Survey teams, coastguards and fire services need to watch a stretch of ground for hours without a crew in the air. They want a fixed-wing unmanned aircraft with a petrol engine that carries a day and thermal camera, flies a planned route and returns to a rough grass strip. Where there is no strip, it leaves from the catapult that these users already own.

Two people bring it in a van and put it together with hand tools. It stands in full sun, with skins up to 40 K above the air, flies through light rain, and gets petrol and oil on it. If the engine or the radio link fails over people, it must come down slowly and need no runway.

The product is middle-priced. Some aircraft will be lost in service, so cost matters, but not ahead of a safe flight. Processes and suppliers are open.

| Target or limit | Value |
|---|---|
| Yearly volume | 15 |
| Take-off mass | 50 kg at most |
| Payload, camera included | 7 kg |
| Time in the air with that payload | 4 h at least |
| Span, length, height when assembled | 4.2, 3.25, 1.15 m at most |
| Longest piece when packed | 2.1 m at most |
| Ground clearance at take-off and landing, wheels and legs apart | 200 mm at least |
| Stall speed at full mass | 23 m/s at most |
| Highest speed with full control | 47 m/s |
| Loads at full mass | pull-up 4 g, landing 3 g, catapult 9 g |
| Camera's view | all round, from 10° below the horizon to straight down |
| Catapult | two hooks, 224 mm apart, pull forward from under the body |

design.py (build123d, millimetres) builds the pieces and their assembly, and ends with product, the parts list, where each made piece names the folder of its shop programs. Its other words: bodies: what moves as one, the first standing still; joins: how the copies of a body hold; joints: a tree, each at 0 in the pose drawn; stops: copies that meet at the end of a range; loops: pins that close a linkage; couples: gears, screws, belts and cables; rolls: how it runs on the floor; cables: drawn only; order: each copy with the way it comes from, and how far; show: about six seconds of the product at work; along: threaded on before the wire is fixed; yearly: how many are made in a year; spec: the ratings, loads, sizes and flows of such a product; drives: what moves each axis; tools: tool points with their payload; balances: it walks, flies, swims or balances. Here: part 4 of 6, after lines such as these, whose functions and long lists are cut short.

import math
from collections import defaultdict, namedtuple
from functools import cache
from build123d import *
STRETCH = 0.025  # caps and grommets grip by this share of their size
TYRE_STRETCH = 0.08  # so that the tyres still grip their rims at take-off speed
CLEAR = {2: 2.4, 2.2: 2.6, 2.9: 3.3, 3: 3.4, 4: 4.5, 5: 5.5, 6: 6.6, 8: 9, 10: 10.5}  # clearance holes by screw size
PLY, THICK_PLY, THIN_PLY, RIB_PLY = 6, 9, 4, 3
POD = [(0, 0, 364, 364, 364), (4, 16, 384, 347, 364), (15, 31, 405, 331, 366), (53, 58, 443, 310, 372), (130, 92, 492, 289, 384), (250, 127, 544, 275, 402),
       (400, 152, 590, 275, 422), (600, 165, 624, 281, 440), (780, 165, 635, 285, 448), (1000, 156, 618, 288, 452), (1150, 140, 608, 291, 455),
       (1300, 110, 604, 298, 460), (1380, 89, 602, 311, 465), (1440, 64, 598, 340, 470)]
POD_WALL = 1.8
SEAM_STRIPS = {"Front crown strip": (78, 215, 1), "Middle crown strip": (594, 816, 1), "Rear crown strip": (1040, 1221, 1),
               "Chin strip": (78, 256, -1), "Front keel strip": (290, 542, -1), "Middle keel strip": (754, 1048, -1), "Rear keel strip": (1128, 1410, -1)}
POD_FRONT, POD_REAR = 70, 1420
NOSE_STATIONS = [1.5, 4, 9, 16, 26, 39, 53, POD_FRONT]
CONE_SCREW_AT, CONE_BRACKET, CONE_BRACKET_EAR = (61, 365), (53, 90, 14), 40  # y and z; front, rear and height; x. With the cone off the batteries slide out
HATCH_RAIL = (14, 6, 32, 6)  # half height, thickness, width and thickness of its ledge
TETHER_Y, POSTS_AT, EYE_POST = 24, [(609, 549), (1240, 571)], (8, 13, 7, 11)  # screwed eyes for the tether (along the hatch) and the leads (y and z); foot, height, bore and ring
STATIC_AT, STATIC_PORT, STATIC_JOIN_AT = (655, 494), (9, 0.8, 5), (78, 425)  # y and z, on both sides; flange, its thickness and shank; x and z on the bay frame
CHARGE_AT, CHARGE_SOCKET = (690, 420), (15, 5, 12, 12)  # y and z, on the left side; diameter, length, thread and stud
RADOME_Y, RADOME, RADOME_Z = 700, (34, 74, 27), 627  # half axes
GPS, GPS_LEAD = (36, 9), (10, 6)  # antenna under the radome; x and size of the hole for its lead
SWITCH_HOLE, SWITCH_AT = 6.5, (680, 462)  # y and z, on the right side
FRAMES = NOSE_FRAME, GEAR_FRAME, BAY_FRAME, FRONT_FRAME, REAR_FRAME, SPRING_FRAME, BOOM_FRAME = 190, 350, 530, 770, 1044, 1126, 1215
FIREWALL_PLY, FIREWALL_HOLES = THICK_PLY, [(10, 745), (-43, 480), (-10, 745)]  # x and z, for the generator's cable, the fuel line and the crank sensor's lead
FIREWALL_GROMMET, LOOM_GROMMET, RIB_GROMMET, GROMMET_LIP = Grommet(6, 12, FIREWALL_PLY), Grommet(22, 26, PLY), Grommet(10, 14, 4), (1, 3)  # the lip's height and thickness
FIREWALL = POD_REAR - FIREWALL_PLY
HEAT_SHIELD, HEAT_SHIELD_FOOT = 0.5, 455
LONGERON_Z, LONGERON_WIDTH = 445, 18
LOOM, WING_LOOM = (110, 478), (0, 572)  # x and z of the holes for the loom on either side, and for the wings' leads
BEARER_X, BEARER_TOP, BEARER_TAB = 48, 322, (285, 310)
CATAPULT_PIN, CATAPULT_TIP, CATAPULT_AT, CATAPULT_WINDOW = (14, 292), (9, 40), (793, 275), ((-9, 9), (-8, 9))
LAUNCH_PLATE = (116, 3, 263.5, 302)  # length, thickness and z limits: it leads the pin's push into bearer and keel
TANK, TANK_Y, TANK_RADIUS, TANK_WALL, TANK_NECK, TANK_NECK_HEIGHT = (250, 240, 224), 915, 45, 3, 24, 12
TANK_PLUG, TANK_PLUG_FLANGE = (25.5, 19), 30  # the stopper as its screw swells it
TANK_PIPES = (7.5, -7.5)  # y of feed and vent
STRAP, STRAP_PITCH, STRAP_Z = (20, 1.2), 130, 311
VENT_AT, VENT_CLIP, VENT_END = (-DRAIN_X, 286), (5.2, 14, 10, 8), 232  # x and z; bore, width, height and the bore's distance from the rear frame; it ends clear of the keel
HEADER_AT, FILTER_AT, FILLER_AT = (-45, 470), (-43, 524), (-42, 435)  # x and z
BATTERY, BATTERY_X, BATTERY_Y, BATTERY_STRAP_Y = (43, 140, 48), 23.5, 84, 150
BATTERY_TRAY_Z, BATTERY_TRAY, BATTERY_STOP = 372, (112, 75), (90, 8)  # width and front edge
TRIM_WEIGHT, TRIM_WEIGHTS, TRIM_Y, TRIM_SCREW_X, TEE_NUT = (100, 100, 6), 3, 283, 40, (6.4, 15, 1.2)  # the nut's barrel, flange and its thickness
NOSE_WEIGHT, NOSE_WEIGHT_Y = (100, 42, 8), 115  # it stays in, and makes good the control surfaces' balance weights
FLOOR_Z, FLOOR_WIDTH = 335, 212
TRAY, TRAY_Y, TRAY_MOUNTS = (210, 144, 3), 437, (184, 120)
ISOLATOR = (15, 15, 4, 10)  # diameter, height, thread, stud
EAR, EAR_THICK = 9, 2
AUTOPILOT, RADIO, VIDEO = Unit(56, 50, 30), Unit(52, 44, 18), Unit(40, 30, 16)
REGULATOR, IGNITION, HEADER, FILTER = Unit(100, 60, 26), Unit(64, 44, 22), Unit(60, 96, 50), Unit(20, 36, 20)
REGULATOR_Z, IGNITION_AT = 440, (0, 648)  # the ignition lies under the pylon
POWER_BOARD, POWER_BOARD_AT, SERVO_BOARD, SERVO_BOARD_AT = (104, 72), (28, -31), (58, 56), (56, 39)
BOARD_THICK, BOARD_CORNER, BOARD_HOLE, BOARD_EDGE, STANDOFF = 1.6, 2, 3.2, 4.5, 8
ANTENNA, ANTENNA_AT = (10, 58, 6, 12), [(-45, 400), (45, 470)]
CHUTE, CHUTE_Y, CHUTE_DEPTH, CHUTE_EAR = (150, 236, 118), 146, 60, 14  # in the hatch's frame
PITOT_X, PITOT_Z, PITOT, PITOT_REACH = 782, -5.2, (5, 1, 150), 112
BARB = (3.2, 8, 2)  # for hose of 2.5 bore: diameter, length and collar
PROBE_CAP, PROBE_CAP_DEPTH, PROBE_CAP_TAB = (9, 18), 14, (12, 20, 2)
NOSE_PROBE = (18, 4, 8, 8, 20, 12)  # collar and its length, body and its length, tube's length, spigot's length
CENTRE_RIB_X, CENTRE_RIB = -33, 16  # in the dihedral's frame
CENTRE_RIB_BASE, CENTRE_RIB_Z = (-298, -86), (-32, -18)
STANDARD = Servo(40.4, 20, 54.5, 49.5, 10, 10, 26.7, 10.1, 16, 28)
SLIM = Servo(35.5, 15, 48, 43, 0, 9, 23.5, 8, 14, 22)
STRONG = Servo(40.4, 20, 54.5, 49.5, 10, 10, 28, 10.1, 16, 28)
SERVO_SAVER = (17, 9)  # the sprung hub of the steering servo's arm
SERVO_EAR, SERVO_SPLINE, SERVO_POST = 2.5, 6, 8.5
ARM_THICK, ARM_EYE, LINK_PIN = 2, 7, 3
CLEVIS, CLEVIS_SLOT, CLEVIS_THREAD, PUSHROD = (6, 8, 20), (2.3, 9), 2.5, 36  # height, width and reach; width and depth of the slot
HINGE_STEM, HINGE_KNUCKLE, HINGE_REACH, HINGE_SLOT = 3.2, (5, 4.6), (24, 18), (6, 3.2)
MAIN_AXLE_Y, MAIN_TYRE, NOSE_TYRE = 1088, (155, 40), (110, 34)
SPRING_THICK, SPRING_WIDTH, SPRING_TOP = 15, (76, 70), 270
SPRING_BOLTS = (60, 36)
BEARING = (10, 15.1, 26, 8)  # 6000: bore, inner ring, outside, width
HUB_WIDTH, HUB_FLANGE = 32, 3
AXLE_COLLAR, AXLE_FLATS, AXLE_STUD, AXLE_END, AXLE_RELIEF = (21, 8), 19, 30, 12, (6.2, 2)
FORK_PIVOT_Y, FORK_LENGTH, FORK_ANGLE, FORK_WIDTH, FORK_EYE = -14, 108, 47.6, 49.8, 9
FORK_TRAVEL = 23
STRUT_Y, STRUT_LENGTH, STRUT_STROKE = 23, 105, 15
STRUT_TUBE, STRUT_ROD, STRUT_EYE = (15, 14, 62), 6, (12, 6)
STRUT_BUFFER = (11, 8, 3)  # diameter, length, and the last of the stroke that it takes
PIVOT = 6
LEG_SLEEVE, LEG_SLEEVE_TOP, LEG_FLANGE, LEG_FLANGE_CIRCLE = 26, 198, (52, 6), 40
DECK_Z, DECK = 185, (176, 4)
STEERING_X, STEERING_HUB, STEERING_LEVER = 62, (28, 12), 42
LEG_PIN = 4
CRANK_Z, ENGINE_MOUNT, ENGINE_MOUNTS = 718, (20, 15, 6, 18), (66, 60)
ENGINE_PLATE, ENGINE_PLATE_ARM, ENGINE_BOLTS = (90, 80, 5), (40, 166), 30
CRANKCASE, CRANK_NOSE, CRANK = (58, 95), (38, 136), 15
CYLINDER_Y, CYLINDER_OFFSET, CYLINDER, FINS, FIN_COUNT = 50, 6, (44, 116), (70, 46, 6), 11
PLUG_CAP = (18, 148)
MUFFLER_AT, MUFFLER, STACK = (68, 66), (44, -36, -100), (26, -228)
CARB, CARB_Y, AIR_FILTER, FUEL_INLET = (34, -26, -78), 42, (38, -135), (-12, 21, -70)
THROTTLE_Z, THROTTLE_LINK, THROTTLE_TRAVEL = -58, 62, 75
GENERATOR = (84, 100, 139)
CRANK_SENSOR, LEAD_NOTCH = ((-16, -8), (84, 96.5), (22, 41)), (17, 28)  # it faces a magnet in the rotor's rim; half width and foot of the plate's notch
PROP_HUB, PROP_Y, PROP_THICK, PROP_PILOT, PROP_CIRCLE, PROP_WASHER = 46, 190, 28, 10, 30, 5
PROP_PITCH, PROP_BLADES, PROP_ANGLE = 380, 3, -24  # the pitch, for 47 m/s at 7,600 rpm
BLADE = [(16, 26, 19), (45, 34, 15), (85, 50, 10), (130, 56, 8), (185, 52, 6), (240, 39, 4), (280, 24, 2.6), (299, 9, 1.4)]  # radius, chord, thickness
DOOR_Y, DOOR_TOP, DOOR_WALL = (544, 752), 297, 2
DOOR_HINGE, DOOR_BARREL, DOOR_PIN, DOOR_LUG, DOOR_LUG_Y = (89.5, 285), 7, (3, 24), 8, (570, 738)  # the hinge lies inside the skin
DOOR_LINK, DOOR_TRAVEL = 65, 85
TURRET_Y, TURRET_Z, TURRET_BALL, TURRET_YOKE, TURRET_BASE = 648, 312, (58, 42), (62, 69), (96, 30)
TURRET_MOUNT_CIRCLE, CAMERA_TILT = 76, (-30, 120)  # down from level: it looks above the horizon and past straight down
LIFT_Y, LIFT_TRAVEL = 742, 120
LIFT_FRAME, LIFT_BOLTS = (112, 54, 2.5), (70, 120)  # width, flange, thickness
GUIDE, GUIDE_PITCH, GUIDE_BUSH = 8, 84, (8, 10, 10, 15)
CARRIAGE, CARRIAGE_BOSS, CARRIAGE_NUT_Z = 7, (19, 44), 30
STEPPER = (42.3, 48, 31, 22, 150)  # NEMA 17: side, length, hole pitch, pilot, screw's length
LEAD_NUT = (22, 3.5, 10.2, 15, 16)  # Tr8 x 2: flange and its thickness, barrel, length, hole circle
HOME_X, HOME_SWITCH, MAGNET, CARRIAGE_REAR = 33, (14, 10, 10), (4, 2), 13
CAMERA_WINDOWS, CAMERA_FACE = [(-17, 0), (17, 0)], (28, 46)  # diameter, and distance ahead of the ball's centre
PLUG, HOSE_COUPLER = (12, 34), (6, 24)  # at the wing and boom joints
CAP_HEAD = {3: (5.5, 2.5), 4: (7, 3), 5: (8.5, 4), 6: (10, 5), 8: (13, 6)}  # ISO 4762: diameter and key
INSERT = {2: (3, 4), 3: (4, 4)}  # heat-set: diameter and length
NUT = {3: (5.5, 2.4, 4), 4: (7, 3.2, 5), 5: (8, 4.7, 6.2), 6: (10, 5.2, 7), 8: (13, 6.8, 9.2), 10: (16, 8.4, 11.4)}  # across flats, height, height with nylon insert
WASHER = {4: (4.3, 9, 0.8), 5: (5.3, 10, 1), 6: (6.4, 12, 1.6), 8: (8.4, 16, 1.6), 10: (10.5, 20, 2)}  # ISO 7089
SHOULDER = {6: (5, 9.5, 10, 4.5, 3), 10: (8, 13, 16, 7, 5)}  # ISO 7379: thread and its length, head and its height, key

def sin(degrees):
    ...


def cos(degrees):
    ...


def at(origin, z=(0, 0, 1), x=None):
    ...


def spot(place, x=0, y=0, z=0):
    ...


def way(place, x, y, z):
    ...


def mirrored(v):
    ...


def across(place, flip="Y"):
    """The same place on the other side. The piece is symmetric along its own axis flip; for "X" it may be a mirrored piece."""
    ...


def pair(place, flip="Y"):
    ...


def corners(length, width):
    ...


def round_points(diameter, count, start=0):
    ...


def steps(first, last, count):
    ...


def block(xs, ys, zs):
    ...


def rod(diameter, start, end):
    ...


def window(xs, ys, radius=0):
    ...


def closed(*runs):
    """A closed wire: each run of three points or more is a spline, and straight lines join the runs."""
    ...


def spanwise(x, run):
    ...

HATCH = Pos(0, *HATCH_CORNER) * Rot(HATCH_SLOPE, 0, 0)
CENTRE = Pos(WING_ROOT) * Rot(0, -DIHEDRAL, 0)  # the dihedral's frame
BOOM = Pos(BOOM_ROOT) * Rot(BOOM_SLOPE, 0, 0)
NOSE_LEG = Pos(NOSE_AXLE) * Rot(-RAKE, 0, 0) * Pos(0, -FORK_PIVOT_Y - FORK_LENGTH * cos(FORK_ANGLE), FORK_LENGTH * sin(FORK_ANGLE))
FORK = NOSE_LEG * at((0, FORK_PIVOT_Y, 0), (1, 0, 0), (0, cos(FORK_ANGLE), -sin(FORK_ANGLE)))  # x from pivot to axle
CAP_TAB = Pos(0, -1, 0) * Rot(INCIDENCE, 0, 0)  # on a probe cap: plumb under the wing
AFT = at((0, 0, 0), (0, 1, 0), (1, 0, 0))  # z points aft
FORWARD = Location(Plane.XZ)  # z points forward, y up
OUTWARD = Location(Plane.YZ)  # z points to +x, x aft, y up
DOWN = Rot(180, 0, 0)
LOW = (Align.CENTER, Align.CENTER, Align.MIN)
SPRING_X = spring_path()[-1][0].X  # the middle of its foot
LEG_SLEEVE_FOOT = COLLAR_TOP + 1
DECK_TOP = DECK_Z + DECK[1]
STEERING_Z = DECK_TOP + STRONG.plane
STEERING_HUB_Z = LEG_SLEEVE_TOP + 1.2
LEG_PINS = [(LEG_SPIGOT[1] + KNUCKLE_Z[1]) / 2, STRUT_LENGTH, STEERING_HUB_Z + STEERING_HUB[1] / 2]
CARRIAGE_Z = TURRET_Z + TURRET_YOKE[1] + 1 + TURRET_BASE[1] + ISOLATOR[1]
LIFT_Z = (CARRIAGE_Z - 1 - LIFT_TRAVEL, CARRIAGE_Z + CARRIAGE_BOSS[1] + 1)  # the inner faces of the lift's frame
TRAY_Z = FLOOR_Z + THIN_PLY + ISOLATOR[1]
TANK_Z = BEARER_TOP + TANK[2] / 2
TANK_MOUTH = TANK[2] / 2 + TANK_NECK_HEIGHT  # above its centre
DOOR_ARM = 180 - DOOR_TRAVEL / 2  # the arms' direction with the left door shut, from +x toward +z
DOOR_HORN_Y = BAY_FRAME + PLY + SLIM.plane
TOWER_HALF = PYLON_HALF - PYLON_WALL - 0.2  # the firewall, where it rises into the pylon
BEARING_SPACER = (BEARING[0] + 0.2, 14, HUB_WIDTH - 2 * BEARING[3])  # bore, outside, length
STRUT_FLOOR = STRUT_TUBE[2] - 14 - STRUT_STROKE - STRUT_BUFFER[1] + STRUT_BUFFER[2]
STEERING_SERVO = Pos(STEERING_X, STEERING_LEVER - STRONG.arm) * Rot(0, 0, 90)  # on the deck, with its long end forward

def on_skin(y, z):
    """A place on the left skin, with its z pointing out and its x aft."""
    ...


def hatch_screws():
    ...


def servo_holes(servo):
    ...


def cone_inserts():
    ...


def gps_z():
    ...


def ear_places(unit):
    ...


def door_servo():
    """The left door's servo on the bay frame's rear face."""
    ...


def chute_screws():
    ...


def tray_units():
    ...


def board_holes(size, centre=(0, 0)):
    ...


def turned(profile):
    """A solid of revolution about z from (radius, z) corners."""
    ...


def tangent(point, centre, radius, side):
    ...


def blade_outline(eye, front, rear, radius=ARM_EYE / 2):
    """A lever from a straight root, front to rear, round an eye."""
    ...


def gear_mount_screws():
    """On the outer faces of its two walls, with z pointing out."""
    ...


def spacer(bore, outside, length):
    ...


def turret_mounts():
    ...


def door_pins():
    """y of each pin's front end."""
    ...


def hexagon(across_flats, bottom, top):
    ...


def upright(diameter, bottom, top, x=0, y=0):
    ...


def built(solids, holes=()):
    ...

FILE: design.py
def make_lock_nut(d):
    flats, height, overall = NUT[d]
    return built([hexagon(flats, 0, height), upright(0.92 * flats, height, overall)], [upright(d, 0, overall)])


def make_washer(d):
    return spacer(*WASHER[d])


def make_shoulder_screw(d, length):
    """The head bears on z = 0."""
    thread, thread_length, head, height, key = SHOULDER[d]
    return built([upright(head, 0, height), upright(d - 0.02, -length, 0), upright(thread, -length - thread_length, -length)], [hexagon(key, 0.4 * height, height)])


def make_threaded_rod():
    return built([upright(LINK_PIN, -PUSHROD, 0)])


def make_insert(d):
    outside, length = INSERT[d]
    return built([upright(outside, -length, 0)], [upright(d, -length, 0)])


def make_tee_nut():
    """Its flange bears on z = 0."""
    barrel, flange, thick = TEE_NUT
    return built([upright(flange, 0, thick), upright(barrel, -THIN_PLY, 0)], [upright(5, -THIN_PLY, thick)])


def make_dowel(d, length):
    return turned([(0, 0), (0.4 * d, 0), (d / 2, 0.1 * d), (d / 2, length - 0.1 * d), (0.4 * d, length), (0, length)])


def make_spring_pin(length):
    return built([upright(LEG_PIN, -length / 2, length / 2)], [upright(0.6 * LEG_PIN, -length, length), block((-0.25, 0.25), (-LEG_PIN, 0), (-length, length))])


def make_standoff():
    return built([hexagon(NUT[3][0], 0, STANDOFF), upright(3, -6, 0)], [upright(3, STANDOFF - 6, STANDOFF)])


def make_bearing_inner_ring():
    return spacer(BEARING[0], BEARING[1], BEARING[3])


def make_bearing_outer_ring():
    return spacer(BEARING[1] + 0.6, BEARING[2], BEARING[3])


def make_flanged_bush(bore, outside, length, flange):
    return built([upright(outside, 1 - length, 0), upright(flange, 0, 1)], [upright(bore + 0.05, -length, 1)])


def make_engine_mount():
    diameter, height, thread, stud = ENGINE_MOUNT
    return built([upright(diameter, 0, height), upright(thread, -stud, height + stud)])


def make_isolator():
    diameter, height, thread, stud = ISOLATOR
    return built([upright(diameter, 0, height), upright(thread, -stud, 0)], [upright(thread, height - 6, height)])


def make_led():
    return built([upright(5.8, 0, 1), upright(5, 1, 6.1), Solid.make_sphere(2.49, Plane((0, 0, 6.1))), block((-1.5, 1.5), (-0.25, 0.25), (-4, 0))])


def make_toggle_switch():
    """Its shoulder lies on z = 0."""
    dolly = Solid.make_cone(1.35, 1.6, 8, Plane((0, 0, 6)))
    return built([block((-5, 5), (-0.4, 0.4), (-16, -11)), block((-6.5, 6.5), (-5.7, 5.7), (-11, -1)), upright(7.8, -1, 0), upright(6, 0, 6), dolly])


# ---------------------------------------------------------------- Bought: servos, links and running gear


def lever(length, z, hub=11):
    """A blade along +x about the plane at z."""
    blade = blade_outline(Vector(length, 0), (0, 0.5 - hub / 2), (0, hub / 2 - 0.5))
    return [Solid.extrude(Pos(0, 0, z - ARM_THICK / 2) * blade, (0, 0, ARM_THICK)), upright(hub, z - 3, z + 2)]


def make_servo_case(servo):
    """The ears lie on z = 0 and the output's axis is z."""
    middle, across_case = servo.axis - servo.length / 2, (-servo.width / 2, servo.width / 2)
    case = Solid.extrude(Pos(0, 0, -servo.down) * window((servo.axis - servo.length, servo.axis), across_case, 1.5), (0, 0, servo.down + servo.up))
    ears = block((middle - servo.ears / 2, middle + servo.ears / 2), (1 - servo.width / 2, servo.width / 2 - 1), (0, SERVO_EAR))
    return built([case, ears, upright(13, servo.up, servo.up + 1.6)], [upright(SERVO_SPLINE + 0.06, 0, servo.plane), *(upright(CLEAR[3], 0, SERVO_EAR, *p) for p in servo_holes(servo))])


def make_servo_output(servo):
    saver = [upright(SERVO_SAVER[0], servo.up + 2, servo.up + 2 + SERVO_SAVER[1])] * (servo is STRONG)
    return built([upright(SERVO_SPLINE, 0.1, servo.plane), *lever(servo.arm, servo.plane), *saver], [upright(LINK_PIN + 0.1, 0, 30, servo.arm)])


def make_clevis():
    """Its pin's axis is z, and the rod leaves along +x."""
    height, width, reach = CLEVIS
    slot_width, depth = CLEVIS_SLOT
    return built([upright(height, -width / 2, width / 2), block((0, depth + 3), (-height / 2, height / 2), (-width / 2, width / 2)), rod(height - 0.2, (depth, 0, 0), (reach, 0, 0))],
                 [block((-height, depth), (-height, height), (-slot_width / 2, slot_width / 2)), upright(LINK_PIN, 0, width), upright(CLEVIS_THREAD, -width, 0), rod(LINK_PIN, (depth, 0, 0), (reach, 0, 0))])


def make_clevis_pin():
    """Its shoulder tightens on the clevis's far cheek."""
    plain = (CLEVIS[1] + CLEVIS_SLOT[0]) / 2
    return built([upright(5, 0, 1.5), upright(LINK_PIN - 0.04, -plain, 0), upright(CLEVIS_THREAD, -CLEVIS[1], -plain)], [hexagon(2, 0.4, 1.5)])


def hinge_cheek(xs, reach):
    return [rod(HINGE_KNUCKLE[0], (xs[0], 0, 0), (xs[1], 0, 0)), block(xs, sorted((0, reach)), (-1.3, 1.3))]


def make_hinge_fork():
    half, clear = HINGE_KNUCKLE[1] / 2, HINGE_KNUCKLE[0] / 2 + 0.3
    return built([*hinge_cheek((0.95, half), -4), block((-half, half), (-4, -clear), (-1.3, 1.3)), *hinge_cheek((-half, -0.95), -4),
                  rod(1.5, (-half, 0, 0), (half, 0, 0)), rod(HINGE_STEM, (0, -clear, 0), (0, -HINGE_REACH[0], 0))])


def make_hinge_tongue():
    clear = HINGE_KNUCKLE[0] / 2 + 0.3
    return built([*hinge_cheek((-0.85, 0.85), 4), rod(HINGE_STEM, (0, clear, 0), (0, HINGE_REACH[1], 0))], [rod(1.56, (-1, 0, 0), (1, 0, 0))])


def make_tyre(size, hub):
    radius, half, rim, bead = size[0] / 2, size[1] / 2, (1 - TYRE_STRETCH) * hub.rim / 2, HUB_WIDTH / 2 - HUB_FLANGE
    wall = hub.rim / 2 + HUB_FLANGE + 0.3
    side = [(wall, bead), (wall + 2.5, half - 2.5), (wall + 0.35 * (radius - wall), half), (wall + 0.78 * (radius - wall), 0.72 * half)]
    with BuildPart() as tyre:
        with BuildSketch(Plane.XZ):
            with BuildLine():
                Spline(*side, (radius, 0), *((r, -z) for r, z in side[::-1]))
                Polyline((wall, -bead), (rim, -bead), (rim, bead), (wall, bead))
            make_face()
        revolve(axis=Axis.Z)
    return tyre.part


def strut_eye(x):
    return upright(STRUT_EYE[0], -STRUT_EYE[1] / 2, STRUT_EYE[1] / 2, x)


def along_x(diameter, start, end):
    return rod(diameter, (start, 0, 0), (end, 0, 0))


def make_gas_spring_tube():
    """Along x from its eye; the piston stops on the gland, and on a buffer at the bottom of the bore."""
    diameter, start, end = STRUT_TUBE
    return built([strut_eye(0), along_x(STRUT_ROD - 0.4, 0, start), along_x(diameter, start, end)],
                 [upright(PIVOT + 0.1, -5, 5), along_x(diameter - 2, STRUT_FLOOR, end - 8), along_x(STRUT_ROD + 0.06, end - 8, end)])


def make_gas_spring_rod():
    diameter, _, end = STRUT_TUBE
    return built([strut_eye(STRUT_LENGTH), along_x(STRUT_ROD - 0.02, end - 8, STRUT_LENGTH), along_x(diameter - 2.06, end - 14, end - 8)], [upright(PIVOT + 0.1, -5, 5, STRUT_LENGTH)])


def make_gas_spring_buffer():
    return built([along_x(STRUT_BUFFER[0], STRUT_FLOOR, STRUT_FLOOR + STRUT_BUFFER[1])])


# ---------------------------------------------------------------- Bought: engine and propeller, in the engine's frame


def along_y(diameter, start, end, x=0, z=0):
    return rod(diameter, (x, start, z), (x, end, z))


def cylinder_place(side):
    """z runs out along the bore."""
    return at((0, CYLINDER_Y + side * CYLINDER_OFFSET, 0), (side, 0, 0), (0, 0, 1))


def make_engine():
    fin, first, pitch = FINS
    barrel, head = CYLINDER
    solids = [along_y(CRANKCASE[0], 0, CRANKCASE[1]), along_y(CRANK_NOSE[0], 0, CRANK_NOSE[1]), upright(CARB[0], CARB[2], CARB[1], 0, CARB_Y),
              along_y(12, SLIM.plane + 5, CARB_Y, z=THROTTLE_Z), along_y(5, FUEL_INLET[1], CARB_Y, FUEL_INLET[0], FUEL_INLET[2]), block(*CRANK_SENSOR)]
    for side in (1, -1):
        ribs = [point for k in range(FIN_COUNT) for z in [first + k * pitch] for point in ((barrel / 2, z), (fin / 2, z + 0.4), (fin / 2, z + 1.8), (barrel / 2, z + 2.2))]
        profile = [(0, 0), (barrel / 2, 0), *ribs, (barrel / 2, head - 4), (barrel / 2 - 8, head), (7, head), (7, head + 8), (0, head + 8)]
        port = block(sorted((side * (MUFFLER_AT[0] - 13), side * (MUFFLER_AT[0] + 15))), (CYLINDER_Y, MUFFLER_AT[1] + 10), (MUFFLER[1], -10))
        solids += [cylinder_place(side) * turned(profile), port]
    bolts = [along_y(5, 0, 13, *p) for p in corners(ENGINE_BOLTS, ENGINE_BOLTS)]
    return built(solids, [along_y(CRANK + 0.06, 20, CRANK_NOSE[1]), along_y(5.06, 0, CARB_Y + 10, z=THROTTLE_Z), *bolts])


def make_crankshaft():
    """Along z, with the propeller's hub."""
    seat = PROP_Y - PROP_THICK / 2
    profile = [(0, 20.1), (CRANK / 2, 20.1), (CRANK / 2, GENERATOR[2]), (14, GENERATOR[2]), (14, seat - 22), (PROP_HUB / 2, seat - 16), (PROP_HUB / 2, seat),
               (PROP_PILOT / 2, seat), (PROP_PILOT / 2, seat + PROP_THICK + PROP_WASHER), (0, seat + PROP_THICK + PROP_WASHER)]
    return built([turned(profile)], [upright(5, seat - 14, seat, *p) for p in round_points(PROP_CIRCLE, 6, PROP_ANGLE - 90)])


def make_generator_stator():
    diameter, front, rear = GENERATOR
    return built([upright(diameter - 13, front - 3, rear - 8)], [upright(CRANK_NOSE[0], 0, rear)])


def make_generator_rotor():
    diameter, front, rear = GENERATOR
    return built([upright(diameter, front, rear)], [upright(diameter - 12, front, CRANK_NOSE[1] + 0.3), upright(CRANK, front, rear), *(upright(12, front, rear, *p) for p in round_points(54, 6))])


def make_throttle_lever():
    return built([upright(5, SLIM.plane, CARB_Y + 9.9), *lever(SLIM.arm, SLIM.plane)], [upright(LINK_PIN + 0.1, 0, 30, SLIM.arm)])


def make_air_filter():
    with BuildPart() as air_filter:
        add(upright(AIR_FILTER[0], AIR_FILTER[1], CARB[2]))
        fillet(air_filter.edges().filter_by(GeomType.CIRCLE), 4)
    return air_filter.part


def make_muffler():
    can, top, bottom = MUFFLER
    stack, end = STACK
    return turned([(0, top), (can / 2 - 4, top), (can / 2, top - 4), (can / 2, bottom + 8), (stack / 2, bottom), (stack / 2, end), (stack / 2 - 1, end), (stack / 2 - 1, bottom), (0, bottom)])


def make_plug_cap():
    """In its cylinder's frame; the lead leaves upward."""
    diameter, end = PLUG_CAP
    return built([upright(diameter, CYLINDER[1] + 8, end), rod(diameter - 6, (0, 0, end - 9), (30, 0, end - 9))])


def blade_section(radius, chord, thick):
    """The leading edge is at +y and forward (-z); the cambered face looks forward."""
    twist = math.degrees(math.atan(PROP_PITCH / (2 * math.pi * radius)))
    ring = [Vector(chord / 2 * cos(a), -thick / 2 * sin(a) * (1 + 0.3 * cos(a)) * (1 + 0.25 * sin(a))).rotate(Axis.Z, -twist) for a in steps(-170, 170, 14)]
    return closed(spanwise(radius, ring))


def make_propeller():
    blade = Solid.make_loft([blade_section(*row) for row in BLADE])
    half = PROP_THICK / 2
    return built([upright(PROP_HUB + 6, -half, half).rotate(Axis.Z, 180 / PROP_BLADES), *(blade.rotate(Axis.Z, 360 * k / PROP_BLADES) for k in range(PROP_BLADES))],
                 [upright(PROP_PILOT + 0.1, -half, half), upright(PROP_HUB + 1, half, PROP_THICK), upright(PROP_HUB + 1, -PROP_THICK, -half),
                  *(upright(CLEAR[5], -half, half, *p) for p in round_points(PROP_CIRCLE, 6))])


# ---------------------------------------------------------------- Bought: turret, lift motor and equipment


def make_turret_base():
    """The origin of the turret's three parts is the ball's centre."""
    bottom = TURRET_YOKE[1] + 1
    top = bottom + TURRET_BASE[1]
    return built([upright(TURRET_BASE[0], bottom, top)], [upright(40.06, bottom, bottom + 12), *(upright(4, top - 11, top, *p) for p in round_points(TURRET_MOUNT_CIRCLE, 3, -90))])


def ball_slice(radius, half):
    return Solid.make_sphere(radius, Plane.YZ) & block((-half, half), (-radius, radius), (-radius, radius))


def make_turret_yoke():
    (radius, half), (outside, top) = TURRET_BALL, TURRET_YOKE
    body = turned([(0, top + 12.9), (20, top + 12.9), (20, top), (TURRET_BASE[0] / 2, top), (outside, top - 24), (outside, -10), (half + 2, -36), (0, -36)])
    with BuildPart() as yoke:
        add(body)
        add(block((-outside, outside), (-36, 36), (-40, 100)), mode=Mode.INTERSECT)
        add([along_x(2 * radius + 2, -half - 1, half + 1), along_x(20.06, -half - 10, half + 10)], mode=Mode.SUBTRACT)
    return yoke.part


def make_camera_ball():
    radius, half = TURRET_BALL
    return built([ball_slice(radius, half), along_x(20, -half - 9.9, half + 9.9)], [along_y(CAMERA_FACE[0], -radius, -CAMERA_FACE[1], *p) for p in CAMERA_WINDOWS])


def make_camera_window():
    return built([upright(CAMERA_FACE[0], 0, 2)])


def make_stepper():
    side, length, pitch, pilot, _ = STEPPER
    body = Solid.extrude(window((-side / 2, side / 2), (-side / 2, side / 2), 5), (0, 0, -length))
    return built([body, upright(pilot, 0, 2), upright(30, -length - 12, -length)], [upright(8.06, -20, 2), *(upright(3, -4.5, 0, *p) for p in corners(pitch, pitch))])


def make_lead_screw():
    return built([upright(8, -19.9, STEPPER[4])])


def make_lead_nut():
    flange, thick, barrel, length, circle = LEAD_NUT
    return built([upright(flange, 0, thick), upright(barrel, thick - length, 0)], [upright(8, -length, thick), *(upright(3, 0, thick, *p) for p in round_points(circle, 4))])


def rounded_box(length, width, height, radius):
    with BuildPart() as box:
        Box(length, width, height, align=LOW)
        fillet(box.edges(), radius)
    return box.part


def make_unit(unit):
    """A case on a base with two ears."""
    ear = min(unit.width / 2, 12)
    base = Solid.extrude(window((-unit.length / 2 - EAR, unit.length / 2 + EAR), (-ear, ear), 3), (0, 0, EAR_THICK))
    return built([rounded_box(*unit, 2.5), base], [upright(CLEAR[3], 0, EAR_THICK, *p) for p in ear_places(unit)])


def make_battery():
    return rounded_box(*BATTERY, 3)


def band(outline):
    """A strap round an outline."""
    with BuildPart() as strap:
        with BuildSketch():
            add(outline)
            offset(amount=STRAP[1])
            add(outline, mode=Mode.SUBTRACT)
        extrude(amount=STRAP[0] / 2, both=True)
    return strap.part


def make_battery_strap():
    """Drawn as (x, z) about the tray's top."""
    face = window((-BATTERY[0] / 2, BATTERY[0] / 2), (-THIN_PLY, BATTERY[2]))
    return band(face.fillet_2d(3, face.vertices().group_by(Axis.Y)[-1]))


def make_tank_strap():
    """Drawn as (x, z) about the tank's centre: over the tank and through both bearers."""
    x, z, r = TANK[0] / 2 - TANK_RADIUS, TANK[2] / 2 - TANK_RADIUS, TANK_RADIUS
    slot_end = Vector(BEARER_X + PLY / 2, STRAP_Z - TANK_Z)
    leaves = tangent(slot_end, (x, -z), r, 1)
    half = [Edge.make_line((0, slot_end.Y), slot_end), Edge.make_line(slot_end, leaves), Edge.make_three_point_arc(leaves, (x + r * cos(30), -z - r * sin(30)), (x + r, -z)),
            Edge.make_line((x + r, -z), (x + r, z)), Edge.make_three_point_arc((x + r, z), (x + r * cos(45), z + r * sin(45)), (x, z + r)), Edge.make_line((x, z + r), (0, z + r))]
    face = Face(Wire([*half, *(e.mirror(Plane.YZ) for e in half)])).clean()
    return band(face if face.normal_at().Z > 0 else -face)


def make_tank_stopper():
    """The neck's mouth is z = 0."""
    plug, length = TANK_PLUG
    return built([upright(TANK_PLUG_FLANGE, 0, 2), upright(plug, -length, 0)], [upright(4, -length, 2, 0, y) for y in (0, *TANK_PIPES)])


def make_stopper_clamp():
    """Two plates and the screw that draws them together, with the pipes for feed and vent. The pickup and the level probe reach to the floor."""
    floor, inner = TANK_WALL + 6 - TANK[2] - TANK_NECK_HEIGHT, -TANK_PLUG[1]
    return built([upright(TANK_PLUG_FLANGE + 2, 2, 5), upright(TANK_NECK - 1, inner - 3, inner), upright(4, inner, 2), upright(CAP_HEAD[4][0], 5, 9), *(upright(4, inner, 15, 0, y) for y in TANK_PIPES),
                  upright(5, floor, inner, 0, 6), upright(10, floor, floor + 20, 0, 6), upright(7, floor, inner, 0, -6)], [hexagon(CAP_HEAD[4][1], 6.5, 9)])


def make_bulkhead_fitting(diameter, length, thread, stud):
    """An antenna or a filler valve: its body stands on z = 0, and its threaded stud goes through the wall."""
    return turned([(0, -stud), (thread / 2, -stud), (thread / 2, 0), (diameter / 2, 0), (diameter / 2, length - 2), (diameter / 2 - 2, length), (0, length)])


def make_probe_cap():
    """Along y, with the probe's tip at y = 0; the streamer is sewn to its tab."""
    width, drop, thick = PROBE_CAP_TAB
    with BuildPart() as cap:
        add(rod(PROBE_CAP[0], (0, PROBE_CAP_DEPTH - PROBE_CAP[1], 0), (0, PROBE_CAP_DEPTH, 0)))
        add(CAP_TAB * block((-width / 2, width / 2), (-thick, 0), (-drop, 0)))
        add(rod((1 - STRETCH) * PITOT[0], (0, 0, 0), (0, PROBE_CAP_DEPTH, 0)), mode=Mode.SUBTRACT)
        add([CAP_TAB * rod(2, (x, -thick, 5 - drop), (x, 0, 5 - drop)) for x in (-2.5, 2.5)], mode=Mode.SUBTRACT)
    return cap.part


def make_grommet(bore, hole, wall):
    """The wall's upper face lies on z = 0."""
    flange, thick = hole + 2 * GROMMET_LIP[0], GROMMET_LIP[1]
    return built([upright(flange, 0, thick), upright((1 + STRETCH) * hole, -wall, 0), upright(flange, -wall - thick, -wall)], [upright(bore, -20, 20)])


def make_satellite_antenna():
    return built([upright(GPS[0], 0, GPS[1])])


def make_connector():
    return built([upright(PLUG[0], -PLUG[1] / 2, PLUG[1] / 2)])


def make_hose_clip():
    """Its base lies on z = 0, and the hose runs along x."""
    bore, width, height, reach = VENT_CLIP
    return built([block((-height / 2, height / 2), (-width / 2, width / 2), (0, 2)), block((-height / 2, height / 2), (-4, 4), (0, reach + 4))], [rod(bore, (-height, 0, reach), (height, 0, reach))])


def make_hose_coupler():
    diameter, length = HOSE_COUPLER
    return built([upright(diameter, -length / 2, length / 2)], [upright(4, -length, length)])


def barb(place):
    """Along z, from z = 0."""
    diameter, length, _ = BARB
    return place * turned([(0, 0), (1.3, 0), (1.3, length / 2), (diameter / 2, length / 2), (1.2, length), (0, length)])


def make_hose_barb():
    """Its shank is bonded into a probe's bore, and its collar lies on z = 0."""
    _, length, collar = BARB
    return built([upright(PITOT[0] - 2 * PITOT[1] - 0.1, -length, 0), upright(PITOT[0], 0, collar), barb(Pos(0, 0, collar))], [upright(1.6, -20, 20)])


def make_static_port():
    """Its flange lies on z = 0."""
    flange, thick, stem = STATIC_PORT
    return built([upright(flange, 0, thick), upright(stem, -4, 0), barb(Pos(0, 0, -4) * DOWN)], [upright(1.2, -20, 20)])


def make_hose_branch():
    """Two hoses join to one, which leaves through the frame at z = 0."""
    return built([block((-7, 7), (-5, 5), (0, 6)), upright(4, -PLY, 0), barb(Pos(0, 0, -PLY) * DOWN), barb(Pos(4, 0, 6)), barb(Pos(-4, 0, 6))],
                 [upright(1.6, -20, 3), upright(1.6, 3, 20, 4), upright(1.6, 3, 20, -4), block((-5, 5), (-1, 1), (2, 4))])


def make_eye_post():
    """Its tapped foot lies on z = 0, and the lead runs along x."""
    foot, height, bore, ring = EYE_POST
    return built([upright(foot, 0, height - bore / 2 - 0.5), rod(ring, (-2, 0, height), (2, 0, height))], [rod(bore, (-2, 0, height), (2, 0, height)), upright(4, 0, 7.5)])


def make_home_switch():
    return rounded_box(*HOME_SWITCH, 0.8)


def make_magnet():
    return built([upright(MAGNET[0], 0, MAGNET[1])])


def make_socket_nut():
    return built([hexagon(CHARGE_SOCKET[0] - 1, 0, 3)], [upright(CHARGE_SOCKET[2], 0, 3)])


def make_parachute():
    """Packed in its launcher, which has four ears; the ears lie on z = 0."""
    width, length, height = CHUTE
    with BuildPart() as pack:
        with Locations((0, 0, HATCH_RAIL[0] - HATCH_RAIL[3] - THICK_PLY - CHUTE_DEPTH)):
            Box(width, length, height, align=LOW)
        fillet(pack.edges().group_by(Axis.Z)[-1], 32)
        for x, y in chute_screws():
            add(block((x - CHUTE_EAR / 2 - 1, x + CHUTE_EAR / 2 + 1), (y - CHUTE_Y - 10, y - CHUTE_Y + 10), (0, EAR_THICK)))
            add(upright(CLEAR[4], 0, EAR_THICK, x, y - CHUTE_Y), mode=Mode.SUBTRACT)
    return pack.part


# ---------------------------------------------------------------- Layout: every copy with its place, body, joins and way in, in the order of assembly

AIRFRAME = "airframe"
ABOVE, LEFT, BEHIND = Vector(0, 0, 1), Vector(1, 0, 0), Vector(0, 1, 0)
BELOW, RIGHT, AHEAD = -ABOVE, -LEFT, -BEHIND
HERE = Location()
SIDES = ("Left", "Right")
PLACES, BODIES = defaultdict(list), defaultdict(list, {AIRFRAME: []})
JOINS, JOINTS, LOOPS, COUPLES, DRIVES, STOPS = [], [], [], [], [], []
SERVOS = {STANDARD: ("Standard servo", 1.1, 3.2), SLIM: ("Slim servo", 0.75, 2.2), STRONG: ("Steering servo", 1.9, 4.5)}  # lasting and peak torque: the stall, or where the saver yields


def xyz(v):
    return [round(c, 5) for c in v]


class Group:
    """Pieces that are put together, and their steps. Places and ways are given in the group's frame; right mirrors them."""

    def __init__(self, name, frame=HERE, right=False, body=AIRFRAME, steps=None):
        self.name, self.frame, self.right, self.body, self.steps = name, frame, right, body, [] if steps is None else steps

    def within(self, local=HERE, right=None, body=None):
        """The same steps, seen from another frame or side."""
        return Group(self.name, self.frame * local, self.right if right is None else right, body or self.body, self.steps)

    def aside(self, name, local=HERE, body=None):
        return Group(name, self.frame * local, self.right, body or self.body)

    def place(self, local=HERE, flip="Y"):
        return across(self.frame * local, flip) if self.right else self.frame * local

    def way(self, direction):
        return xyz((mirrored if self.right else Vector)(way(self.frame, *direction)))

    def copy(self, name, local=HERE, flip="Y", body=None, **joins):
        PLACES[name].append(self.place(local, flip))
        label = f"{name}-{len(PLACES[name])}"
        BODIES[body or self.body].append(label)
        JOINS.extend([label, other, how] for how, others in joins.items() for other in others)
        return label

    def step(self, copies, source=ABOVE, travel=60, path=None, in_place=None):
        how = {"in_place": in_place} if in_place else {"path": [self.way(move) for move in path]} if path else {"from": self.way(source), "travel": travel}
        self.steps.append({"put": copies, **(how if self.steps else {})})

    def put(self, name, local=HERE, source=ABOVE, travel=60, flip="Y", body=None, **joins):
        label = self.copy(name, local, flip, body, **joins)
        self.step([label], source, travel)
        return label

    def screw(self, name, places, travel=30, body=None, then=(), **joins):
        """Screws, nuts and washers come down their own z axes, which are parallel."""
        labels = [self.copy(name, place, "Y", body, **joins) for place in places]
        self.step(labels, way(places[0], *ABOVE), travel, then and [way(places[0], 0, 0, travel), *then])
        return labels

    def lock(self, d, places, body=None):
        self.screw(f"Washer M{d}", places, body=body)
        self.screw(f"Lock nut M{d}", [place * Pos(0, 0, WASHER[d][2]) for place in places], body=body)

    def take(self, group, source, travel=60):
        self.steps.append({"group": group.name, "steps": group.steps})
        self.steps.append({"put": ["@" + group.name], "from": self.way(source), "travel": travel})

    def axis(self, local):
        place = self.place(local, "Z")
        return {"at": xyz(place.position), "axis": xyz(way(place, *ABOVE))}

    def joint(self, name, on, local, limits=None, kind="hinge", **more):
        """About or along the place's z. A joint has the name of the body that it moves."""
        JOINTS.append({"name": name, "type": kind, "on": on, "moves": name, **self.axis(local), **({"range": list(limits)} if limits else {}), **more})


def spread(place, points, z=0):
    return [place * Pos(x, y, z) for x, y in points]


def fit_servo(group, name, servo, place, arm, limits, speed, screw, source=None, ratio=1):
    """Its arm points along arm; the joint of that name is driven, through a linkage of that ratio."""
    title, rated, peak = SERVOS[servo]
    axis = way(place, *ABOVE)
    parts = [group.copy(title, place), group.copy(f"{title} arm", at(spot(place), axis, arm), body=f"{name} servo")]
    group.step(parts, source or axis, 50)
    group.screw(screw, spread(place, servo_holes(servo), SERVO_EAR), 8 if servo is STRONG else 11)
    group.joint(f"{name} servo", AIRFRAME, place, limits)
    DRIVES.append({"joint": name, "by": parts, "rated": round(rated * ratio, 2), "peak": round(peak * ratio, 2), "speed": speed})


def fit_pushrod(group, name, servo, place, arm, pivot, source, pinned=2, reach=None):
    """The follower's lever about pivot lies parallel to the arm, and is as long unless reach says otherwise. Gives the rod's two pins."""
    axis, hub = way(place, *ABOVE), spot(place, z=servo.plane)
    near, far = hub + Vector(arm) * servo.arm, Vector(pivot) + Vector(arm) * (reach or servo.arm)
    along = (far - near).normalized()
    link = group.aside(f"{name} pushrod", body=f"{name} pushrod")
    link.put("Pushrod", at((near + far + along * PUSHROD) / 2, along, axis))
    for eye, inward in ((near, along), (far, -along)):
        link.put("Nut M3", at(eye + inward * CLEVIS[2], inward, axis), -inward, 20)
        link.put("Clevis", at(eye, axis, inward), -inward, 20)
    group.take(link, source, 12 if reach else 30)
    pins = [group.copy("Clevis pin", at(eye + axis * CLEVIS[1] / 2, axis, along), body=link.body) for eye in (near, far)]
    group.step(pins[:pinned], axis, 9)
    group.joint(link.body, f"{name} servo", at(near, axis))
    LOOPS.append({"between": [link.body, name], **group.axis(at(far, axis))})
    return pins


def fit_unit(group, name, unit, place, screw):
    group.put(name, place, way(place, *ABOVE), 20)
    group.screw(screw, spread(place, ear_places(unit), EAR_THICK), 12)


def frame_at(front, thick=PLY):
    return Pos(0, front + thick, 0) * FORWARD


def skeleton(pod):
    """Slotted together and bonded. Gives the copies that both shells are bonded to, and those of each side."""
    front = pod.put("Front frame", frame_at(FRONT_FRAME))
    ties = [pod.put("Tank bearer", Pos(x, 0, 0) * OUTWARD, BEHIND, glue=[front]) for x in (BEARER_X, -BEARER_X)]
    ties += [pod.put("Wing rail", place, BEHIND, glue=[front]) for place in pair(CENTRE * Pos(CENTRE_RIB_X + CENTRE_RIB / 2, 0, CENTRE_RIB_Z[0]), "X")]
    rear = pod.put("Rear frame", frame_at(REAR_FRAME), BEHIND, glue=ties)
    pod.put("Hose clip", at((VENT_AT[0], REAR_FRAME, VENT_AT[1]), AHEAD, ABOVE), AHEAD, glue=[rear])
    seat = Pos(0, MAIN_AXLE_Y, SPRING_TOP)
    mount = pod.put("Gear mount", seat, BEHIND, glue=[rear])
    spring = pod.put("Spring frame", frame_at(SPRING_FRAME), BEHIND, glue=[mount])
    for places in gear_mount_screws():
        pod.screw("Washer M5", [seat * place * Pos(0, 0, PLY) for place in places])
        pod.screw("Button screw M5x12, thread lock", [seat * place * Pos(0, 0, PLY + WASHER[5][2]) for place in places])
    plates = [pod.put("Launch plate", Pos(side * (BEARER_X + (PLY + LAUNCH_PLATE[1]) / 2), 0, 0) * OUTWARD, LEFT * side, glue=[bearer]) for side, bearer in zip((1, -1), ties)]
    pod.put("Catapult pin", Pos(0, *CATAPULT_AT) * OUTWARD, LEFT, 300, glue=[*plates, *ties[:2]])
    turret_lift(pod)

    tank = pod.put("Fuel tank", Pos(0, TANK_Y, TANK_Z), LEFT, 320)
    mouth = Pos(0, TANK_Y, TANK_Z + TANK_MOUTH)
    pod.step([pod.copy("Tank stopper", mouth, press=[tank]), pod.copy("Stopper clamp", mouth)], ABOVE, 300)
    pod.step([pod.copy("Tank strap", Pos(0, TANK_Y + y / 2, TANK_Z) * FORWARD, tie=[tank, *ties[:2]]) for y in (STRAP_PITCH, -STRAP_PITCH)], in_place="tied")

    longerons = [pod.put("Longeron", Pos(0, 0, LONGERON_Z + PLY / 2), LEFT, glue=[front, rear, spring])]
    nose = pod.aside("nose frames")
    bay = nose.put("Bay frame", frame_at(BAY_FRAME), glue=longerons)
    floor = nose.put("Equipment floor", Pos(0, 0, FLOOR_Z), AHEAD, glue=[bay])
    gear = nose.put("Gear frame", frame_at(GEAR_FRAME), AHEAD, glue=[floor, *longerons])
    deck = nose.put("Nose deck", NOSE_LEG * Pos(0, 0, DECK_Z), way(NOSE_LEG, *AHEAD), glue=[gear])
    first = nose.put("Nose frame", frame_at(NOSE_FRAME), way(NOSE_LEG, *AHEAD), glue=[deck])
    pod.take(nose, RIGHT, 330)

    tail = pod.aside("tail frames")
    socket = tail.put("Boom socket", BOOM)
    boom = tail.put("Boom frame", frame_at(BOOM_FRAME), way(BOOM, *AHEAD), glue=[socket, *longerons])
    cheeks = [tail.put("Tower cheek", Pos(side * (TOWER_HALF - PLY / 2), 0, 0) * OUTWARD, BEHIND, glue=[boom]) for side in (1, -1)]
    firewall = tail.put("Firewall", frame_at(FIREWALL, FIREWALL_PLY), way(BOOM, *BEHIND), glue=[socket, *cheeks, *longerons])
    rear_bay(tail, firewall)
    pod.take(tail, RIGHT, 300)
    for frame, y in ((bay, BAY_FRAME), (front, FRONT_FRAME), (rear, REAR_FRAME + PLY)):
        out = AFT if frame == rear else FORWARD
        pod.screw("Loom grommet", [Pos(side * LOOM[0], y, LOOM[1]) * out for side in (1, -1)], 14, press=[frame])
    pod.screw("Loom grommet", [Pos(WING_LOOM[0], FRONT_FRAME, WING_LOOM[1]) * FORWARD], 14, press=[front])
    longerons.append(pod.within(right=True).put("Longeron", Pos(0, 0, LONGERON_Z + PLY / 2), LEFT, flip="Z", glue=[front, rear, spring, bay, gear, boom, firewall]))
    return [first, gear, bay, front, rear, spring, boom, firewall], list(zip(longerons, ties))

def rear_bay(pod, firewall):
    pod.put("Heat shield", frame_at(POD_REAR, HEAT_SHIELD), BEHIND, 20, glue=[firewall])
    for x, z in FIREWALL_HOLES:
        pod.screw("Firewall grommet", [Pos(x, POD_REAR, z) * AFT], press=[firewall])
    for name, unit, (x, z), face, out in (("Header tank", HEADER, HEADER_AT, BOOM_FRAME + PLY, AFT), ("Ignition module", IGNITION, IGNITION_AT, FIREWALL, FORWARD),
                                          ("Fuel filter", FILTER, FILTER_AT, POD_REAR + HEAT_SHIELD, AFT)):
        fit_unit(pod, name, unit, Pos(x, face, z) * out, "Tapping screw")
    filler = Pos(FILLER_AT[0], POD_REAR, FILLER_AT[1]) * AFT
    pod.screw("Filler valve", [filler])
    pod.lock(10, [filler * Pos(0, 0, -FIREWALL_PLY) * DOWN])


def turret_lift(pod):
    frame = Pos(0, FRONT_FRAME, sum(LIFT_Z) / 2) * FORWARD
    thick, lift = LIFT_FRAME[2], "turret lift"
    channel = pod.put("Lift frame", frame, AHEAD)
    pod.screw("Button screw M4x16", spread(frame, corners(*LIFT_BOLTS), thick))
    pod.lock(4, [bolt * DOWN for bolt in spread(frame, corners(*LIFT_BOLTS), -PLY)])
    pod.put("Home switch", Pos(HOME_X, FRONT_FRAME - thick, CARRIAGE_Z + CARRIAGE / 2) * FORWARD, AHEAD, glue=[channel])

    carriage = pod.aside("turret carriage", Pos(0, LIFT_Y, CARRIAGE_Z), lift)
    seat = carriage.put("Turret carriage")
    carriage.put("Magnet", Pos(HOME_X, CARRIAGE_REAR - MAGNET[1], CARRIAGE / 2) * AFT, BEHIND, glue=[seat])
    guides = [(GUIDE_PITCH / 2, 0), (-GUIDE_PITCH / 2, 0)]
    upper = carriage.screw("Guide bush", spread(HERE, guides, CARRIAGE_BOSS[1]), glue=[seat])
    lower = carriage.screw("Guide bush", spread(DOWN, guides), glue=[seat])
    carriage.screw("Guide rod", spread(HERE, guides, LIFT_Z[0] - CARRIAGE_Z), 180, AIRFRAME)
    pod.take(carriage, AHEAD, 50)
    top, bottom = Pos(0, LIFT_Y, LIFT_Z[1]), Pos(0, LIFT_Y, LIFT_Z[0]) * DOWN
    for end in (top, bottom):
        pod.screw("Button screw M4x10, thread lock", spread(end, guides, thick))
    motor = top * Pos(0, 0, thick) * DOWN
    drive = [pod.copy("Lift motor", motor), pod.copy("Lead screw", motor, body="lift screw"), pod.copy("Lead nut", carriage.frame * Pos(0, 0, CARRIAGE_NUT_Z), body=lift)]
    pod.step(drive, ABOVE, 200)
    pod.screw("Button screw M3x6, thread lock", spread(motor, corners(STEPPER[2], STEPPER[2]), thick), 8, then=[AHEAD * 200])
    pod.screw("Cap screw M3x35, thread lock", spread(carriage.frame * DOWN, round_points(LEAD_NUT[4], 2, 90)), 40, lift)
    pod.joint(lift, AIRFRAME, carriage.frame * DOWN, (0, LIFT_TRAVEL), "slide", after={f"{side.lower()} door": DOOR_TRAVEL for side in SIDES})
    pod.joint("lift screw", AIRFRAME, motor)
    COUPLES.append({"follows": "lift screw", "drive": lift, "ratio": -360 / 2, "between": drive[1:], "unit": True})
    STOPS.extend({"joint": lift, "at": end, "between": [bushes[0], channel]} for end, bushes in ((0, upper), (LIFT_TRAVEL, lower)))
    DRIVES.append({"joint": lift, "by": drive[:2], "rated": 200, "peak": 260, "speed": 20})


def turret(pod):
    lift = "turret lift"
    head = pod.aside("turret", Pos(0, TURRET_Y, TURRET_Z), lift)
    base, yoke, ball = head.copy("Turret base"), head.copy("Turret yoke", body="camera pan"), head.copy("Camera ball", body="camera tilt")
    head.step([base, yoke, ball, *(head.copy("Camera window", Pos(x, -CAMERA_FACE[1], z) * FORWARD, body="camera tilt") for x, z in CAMERA_WINDOWS)])
    head.screw("Isolator", spread(HERE, round_points(TURRET_MOUNT_CIRCLE, 3, -90), CARRIAGE_Z - ISOLATOR[1] - TURRET_Z))
    pod.take(head, BELOW, 220)
    pod.screw("Button screw M4x12, thread lock", spread(Pos(0, LIFT_Y, CARRIAGE_Z), turret_mounts(), CARRIAGE), body=lift)
    head.joint("camera pan", lift, HERE)
    head.joint("camera tilt", "camera pan", OUTWARD, CAMERA_TILT)
    DRIVES.extend({"joint": name, "by": parts, "rated": 0.2, "peak": 0.4, "speed": 120} for name, parts in (("camera pan", [base, yoke]), ("camera tilt", [yoke, ball])))


def wheel(group, name, kind, place):
    """A hub on two bearings; the inner rings and their spacer stay with the axle."""
    parts = group.aside(name, place)
    hub = parts.put(f"{kind} hub", body=name)
    for end in (HERE, DOWN):
        seat = end * Pos(0, 0, HUB_WIDTH / 2 - BEARING[3])
        parts.step([parts.copy("Bearing outer ring", seat, body=name, press=[hub]), parts.copy("Bearing inner ring", seat)], way(end, *ABOVE), 30)
        if end is HERE:
            parts.put("Bearing spacer", Pos(0, 0, -BEARING_SPACER[2] / 2), BELOW, 40)
    parts.put(f"{kind} tyre", HERE, ABOVE, 50, body=name, press=[hub])
    parts.joint(name, group.body, HERE)
    return parts


def pivot_bolt(group, d, length, place, body=None):
    """A shoulder screw, centred on the place."""
    group.screw(f"Shoulder screw {d}x{length}", [place * Pos(0, 0, length / 2 - 0.1)], 80, body)
    group.lock(SHOULDER[d][0], [place * DOWN * Pos(0, 0, length / 2 + 0.1)], body)


def nose_gear(pod):
    deck, steering, spring = pod.within(NOSE_LEG), "nose steering", "nose spring"
    sleeve = deck.put("Leg sleeve", HERE, BELOW)
    deck.screw("Button screw M4x10, thread lock", spread(HERE, round_points(LEG_FLANGE_CIRCLE, 4, 45), DECK_TOP))
    for end in (Pos(0, 0, LEG_SLEEVE_TOP), Pos(0, 0, LEG_SLEEVE_FOOT) * DOWN):
        deck.screw("Leg bush", [end], press=[sleeve])

    leg = deck.aside("nose leg", body=steering)
    shaft = leg.put("Nose leg")
    knuckle = leg.put("Knuckle", OUTWARD, BELOW, 30)
    collar = leg.put("Strut collar", Pos(0, 0, STRUT_LENGTH), ABOVE, 130)
    for name, z, hub in (("Spring pin 4x20", LEG_PINS[0], knuckle), ("Spring pin 4x24", LEG_PINS[1], collar)):
        leg.screw(name, [Pos(0, 0, z) * OUTWARD], press=[shaft, hub])

    trailing, strut = leg.aside("nose fork", body=spring), at((0, STRUT_Y, 0), LEFT, ABOVE)
    fork = trailing.within(NOSE_LEG.inverse() * FORK)
    fork.put("Nose fork")
    tube_half, rod_half = leg.copy("Gas spring tube", strut, body="strut tube"), leg.copy("Gas spring rod", strut, body="strut rod")
    buffer = leg.copy("Gas spring buffer", strut, body="strut tube")
    trailing.step([tube_half, rod_half, buffer], ABOVE, 40)
    for end in (HERE, DOWN):
        trailing.put("Strut spacer", strut * end * Pos(0, 0, STRUT_EYE[1] / 2 + 0.1), AHEAD, 80)
    pivot_bolt(trailing, PIVOT, 50, strut)
    axle = Pos(FORK_LENGTH, 0, 0)
    fork.take(wheel(fork, "nose wheel", "Nose", axle), LEFT, 80)
    for end in (HERE, DOWN):
        fork.put("Wheel spacer", axle * end * Pos(0, 0, HUB_WIDTH / 2), LEFT, 30)
    pivot_bolt(fork, BEARING[0], 50, axle)
    leg.take(trailing, BEHIND, 60)
    pivot_bolt(leg, PIVOT, 50, NOSE_LEG.inverse() * FORK, spring)
    pivot_bolt(leg, PIVOT, 16, strut * Pos(STRUT_LENGTH, 0, 0))
    deck.take(leg, BELOW, 150)

    arm = deck.put("Steering arm", Pos(0, 0, STEERING_HUB_Z), ABOVE, 30, body=steering)
    deck.screw("Spring pin 4x24", [Pos(0, 0, LEG_PINS[2]) * Rot(0, -90, 0)], body=steering, press=[shaft, arm])
    servo = Pos(0, 0, DECK_TOP) * STEERING_SERVO
    deck.joint(steering, AIRFRAME, HERE, (-30, 30))
    fit_servo(deck, steering, STRONG, servo, BEHIND, (-50, 50), 150, "Button screw M3x6, thread lock", ratio=STEERING_LEVER / STRONG.arm)
    fit_pushrod(deck, steering, STRONG, servo, BEHIND, (0, 0, STEERING_Z), BEHIND, reach=STEERING_LEVER)
    fork.joint(spring, steering, HERE, (0, FORK_TRAVEL), holds_by=[tube_half, rod_half])
    STOPS.append({"joint": spring, "at": FORK_TRAVEL, "between": [rod_half, buffer]})
    leg.joint("strut tube", spring, strut)
    leg.joint("strut rod", "strut tube", Pos(0, STRUT_Y, STRUT_LENGTH), (-STRUT_STROKE, 0), "slide")
    LOOPS.append({"between": ["strut rod", steering], **leg.axis(strut * Pos(STRUT_LENGTH, 0, 0))})


def main_gear(pod):
    gear = pod.aside("main gear")
    gear.put("Main spring", Pos(0, MAIN_AXLE_Y, SPRING_TOP))
    for side in SIDES:
        end = gear.within(Pos(SPRING_X + SPRING_THICK / 2, MAIN_AXLE_Y, MAIN_TYRE[0] / 2) * OUTWARD, side == "Right")
        end.put("Main axle")
        end.lock(10, [DOWN * Pos(0, 0, SPRING_THICK)])
        end.take(wheel(end, f"{side.lower()} wheel", "Main", Pos(0, 0, AXLE_COLLAR[1] + HUB_WIDTH / 2)), ABOVE)
        end.screw("Lock nut M8", [Pos(0, 0, AXLE_COLLAR[1] + HUB_WIDTH)])
    pod.take(gear, BELOW, 100)
    seats = spread(Pos(0, MAIN_AXLE_Y, SPRING_TOP) * DOWN, corners(*SPRING_BOLTS), SPRING_THICK)
    pod.screw("Washer M6", seats)
    pod.screw("Cap screw M6x25, thread lock", [seat * Pos(0, 0, WASHER[6][2]) for seat in seats])


def avionics(pod, frames):
    shelf = pod.put("Battery tray", Pos(0, 0, BATTERY_TRAY_Z), AHEAD, 300, glue=frames[:2])
    top = BATTERY_TRAY_Z + THIN_PLY
    pod.put("Battery stop", Pos(0, BATTERY_Y + BATTERY[1] + BATTERY_STOP[1] + 0.5, top), ABOVE, 30, glue=[shelf])
    for name, x in (("Servo battery", BATTERY_X), ("Avionics battery", -BATTERY_X)):
        pack = pod.put(name, Pos(x, BATTERY_Y + BATTERY[1] / 2, top), AHEAD, 160)
        pod.step([pod.copy("Battery strap", Pos(x, BATTERY_STRAP_Y, top) * FORWARD, tie=[shelf, pack])], in_place="tied")
    bracket = pod.put("Cone bracket", HERE, BELOW, 30, glue=[shelf])
    pod.put("Nose weight", Pos(0, NOSE_WEIGHT_Y, BATTERY_TRAY_Z - NOSE_WEIGHT[2]), BELOW, 30, glue=[shelf])
    for place in cone_inserts():
        pod.screw("Insert M3", [place], press=[bracket])
    trim, screws = Pos(0, TRIM_Y, top), [(TRIM_SCREW_X, 0), (-TRIM_SCREW_X, 0)]
    pod.screw("Tee nut", spread(trim * DOWN, screws, THIN_PLY), 8, press=[shelf])
    for k in range(TRIM_WEIGHTS):
        pod.put("Trim weight", trim * Pos(0, 0, k * TRIM_WEIGHT[2]), ABOVE, 200)
    pod.screw("Button screw M5x25, thread lock", spread(trim, screws, TRIM_WEIGHTS * TRIM_WEIGHT[2]))
    pod.screw("Antenna", spread(Pos(0, 0, FLOOR_Z) * DOWN, [(x, -y) for x, y in ANTENNA_AT]))
    pod.screw("Lock nut M6", spread(HERE, ANTENNA_AT, FLOOR_Z + THIN_PLY))
    mounts = spread(Pos(0, TRAY_Y, FLOOR_Z), corners(*TRAY_MOUNTS))
    pod.screw("Isolator", [mount * Pos(0, 0, THIN_PLY) for mount in mounts])
    pod.lock(4, [mount * DOWN for mount in mounts])

    tray = pod.aside("avionics", Pos(0, TRAY_Y, TRAY_Z + TRAY[2]))
    tray.put("Avionics tray", Pos(0, 0, -TRAY[2]))
    for name, unit, place in zip(("Autopilot", "Command radio", "Video transmitter"), (AUTOPILOT, RADIO, VIDEO), tray_units()):
        fit_unit(tray, name, unit, place, "Button screw M3x6, thread lock")
    for name, size, centre in (("Power board", POWER_BOARD, POWER_BOARD_AT), ("Servo board", SERVO_BOARD, SERVO_BOARD_AT)):
        tray.screw("Standoff", spread(HERE, board_holes(size, centre)))
        tray.put(name, Pos(*centre, STANDOFF))
        tray.screw("Button screw M3x6, thread lock", spread(HERE, board_holes(size, centre), STANDOFF + BOARD_THICK))
    pod.take(tray, ABOVE, 250)
    pod.screw("Button screw M4x8, thread lock", spread(tray.frame, corners(*TRAY_MOUNTS)))
    fit_unit(pod, "Generator regulator", REGULATOR, Pos(0, BAY_FRAME + PLY, REGULATOR_Z) * AFT, "Tapping screw")
    pod.put("Hose branch", Pos(STATIC_JOIN_AT[0], BAY_FRAME + PLY, STATIC_JOIN_AT[1]) * AFT, BEHIND, 30, glue=frames[2:3])


def close_pod(pod, frames, beams):
    """The seam strips are laid in the frames' notches; then each shell goes on with its door and its hatch rail."""
    shells, arm = [], Vector(cos(DOOR_ARM), 0, sin(DOOR_ARM))
    strips = [pod.copy(name) for name in SEAM_STRIPS]
    for strip, (_, _, side) in zip(strips, SEAM_STRIPS.values()):
        pod.step([strip], path=[ABOVE * side * 6, LEFT * 200])
    for side, own in zip(SIDES, beams):
        half, name = pod.within(right=side == "Right"), f"{side.lower()} door"
        hinge, servo = Pos(DOOR_HINGE[0], 0, DOOR_HINGE[1]), door_servo()
        half.joint(name, AIRFRAME, hinge * Pos(0, sum(DOOR_Y) / 2, 0) * FORWARD, (0, DOOR_TRAVEL))
        fit_servo(half, name, SLIM, servo, arm, (-DOOR_TRAVEL, 0), 90, "Tapping screw")
        pins = fit_pushrod(half, name, SLIM, servo, arm, (DOOR_HINGE[0], DOOR_HORN_Y, DOOR_HINGE[1]), RIGHT, pinned=1)

        shell = half.aside(f"{side.lower()} shell")
        shells.append(shell.put(f"{side} pod shell", flip="X", glue=[*frames, *own, *strips, *shells]))
        rail = shell.put(f"{side} hatch rail", HATCH, RIGHT, 200, "X", glue=shells[-1:])
        for end in ("front", "rear"):
            shell.put(f"{side} {end} hatch lip", HERE, RIGHT, 200, "X", glue=shells[-1:])
        for screw in hatch_screws():
            shell.screw("Insert M2", [screw * Pos(0, 0, -POD_WALL - 0.6)], press=[rail])
        door = shell.aside(name)
        door.put(f"{side} door rail", flip="X", glue=shells[-1:])
        leaf = door.put(f"{side} belly door", HERE, BELOW, 120, "X", name)
        for y, source in zip(door_pins(), (AHEAD, BEHIND)):
            door.put("Door pin", hinge * Pos(0, y, 0) * AFT, source, 50, body=name, glue=[leaf])
        shell.take(door, RIGHT, 120)
        if half.right:
            shell.put("Main switch", on_skin(*SWITCH_AT) * Pos(0, 0, -POD_WALL - 0.1), RIGHT, 40)
            shell.screw("Switch nut", [on_skin(*SWITCH_AT)])
        else:
            shell.screw("Charge socket", [on_skin(*CHARGE_AT)])
            shell.screw("Socket nut", [on_skin(*CHARGE_AT) * Pos(0, 0, -POD_WALL - 0.1) * DOWN])
        shell.screw("Static port", [on_skin(*STATIC_AT)], glue=shells[-1:])
        for post in POSTS_AT:
            fit_post(shell, on_skin(*post))
        half.take(shell, LEFT, 200)
        half.step(pins[1:], path=[BEHIND * 9.5, RIGHT * 40, ABOVE * 80, AHEAD * 50, ABOVE * 300])
    nose = pod.aside("nose")
    cone = nose.put("Nose cone")
    tip = Pos(0, NOSE_STATIONS[0], POD[0][2])
    probe = nose.put("Nose probe", tip * FORWARD, AHEAD, glue=[cone])
    nose.put("Hose barb", tip * Pos(0, NOSE_PROBE[5], 0) * AFT, BEHIND, 90, glue=[probe])
    pod.take(nose, AHEAD)
    for place in pair(on_skin(*CONE_SCREW_AT)):
        pod.screw("Button screw M3x8, nylon patch lock", [place])
    cap_probe(pod, probe, tip * Pos(0, -NOSE_PROBE[1] - NOSE_PROBE[3] - NOSE_PROBE[4], 0))
    dome = pod.aside("radome")
    dome.put("Satellite antenna", Pos(0, RADOME_Y, gps_z()), BELOW, 30, glue=[dome.put("Radome", glue=shells)])
    pod.take(dome, ABOVE)
    pod.put("Saddle tail", glue=shells)
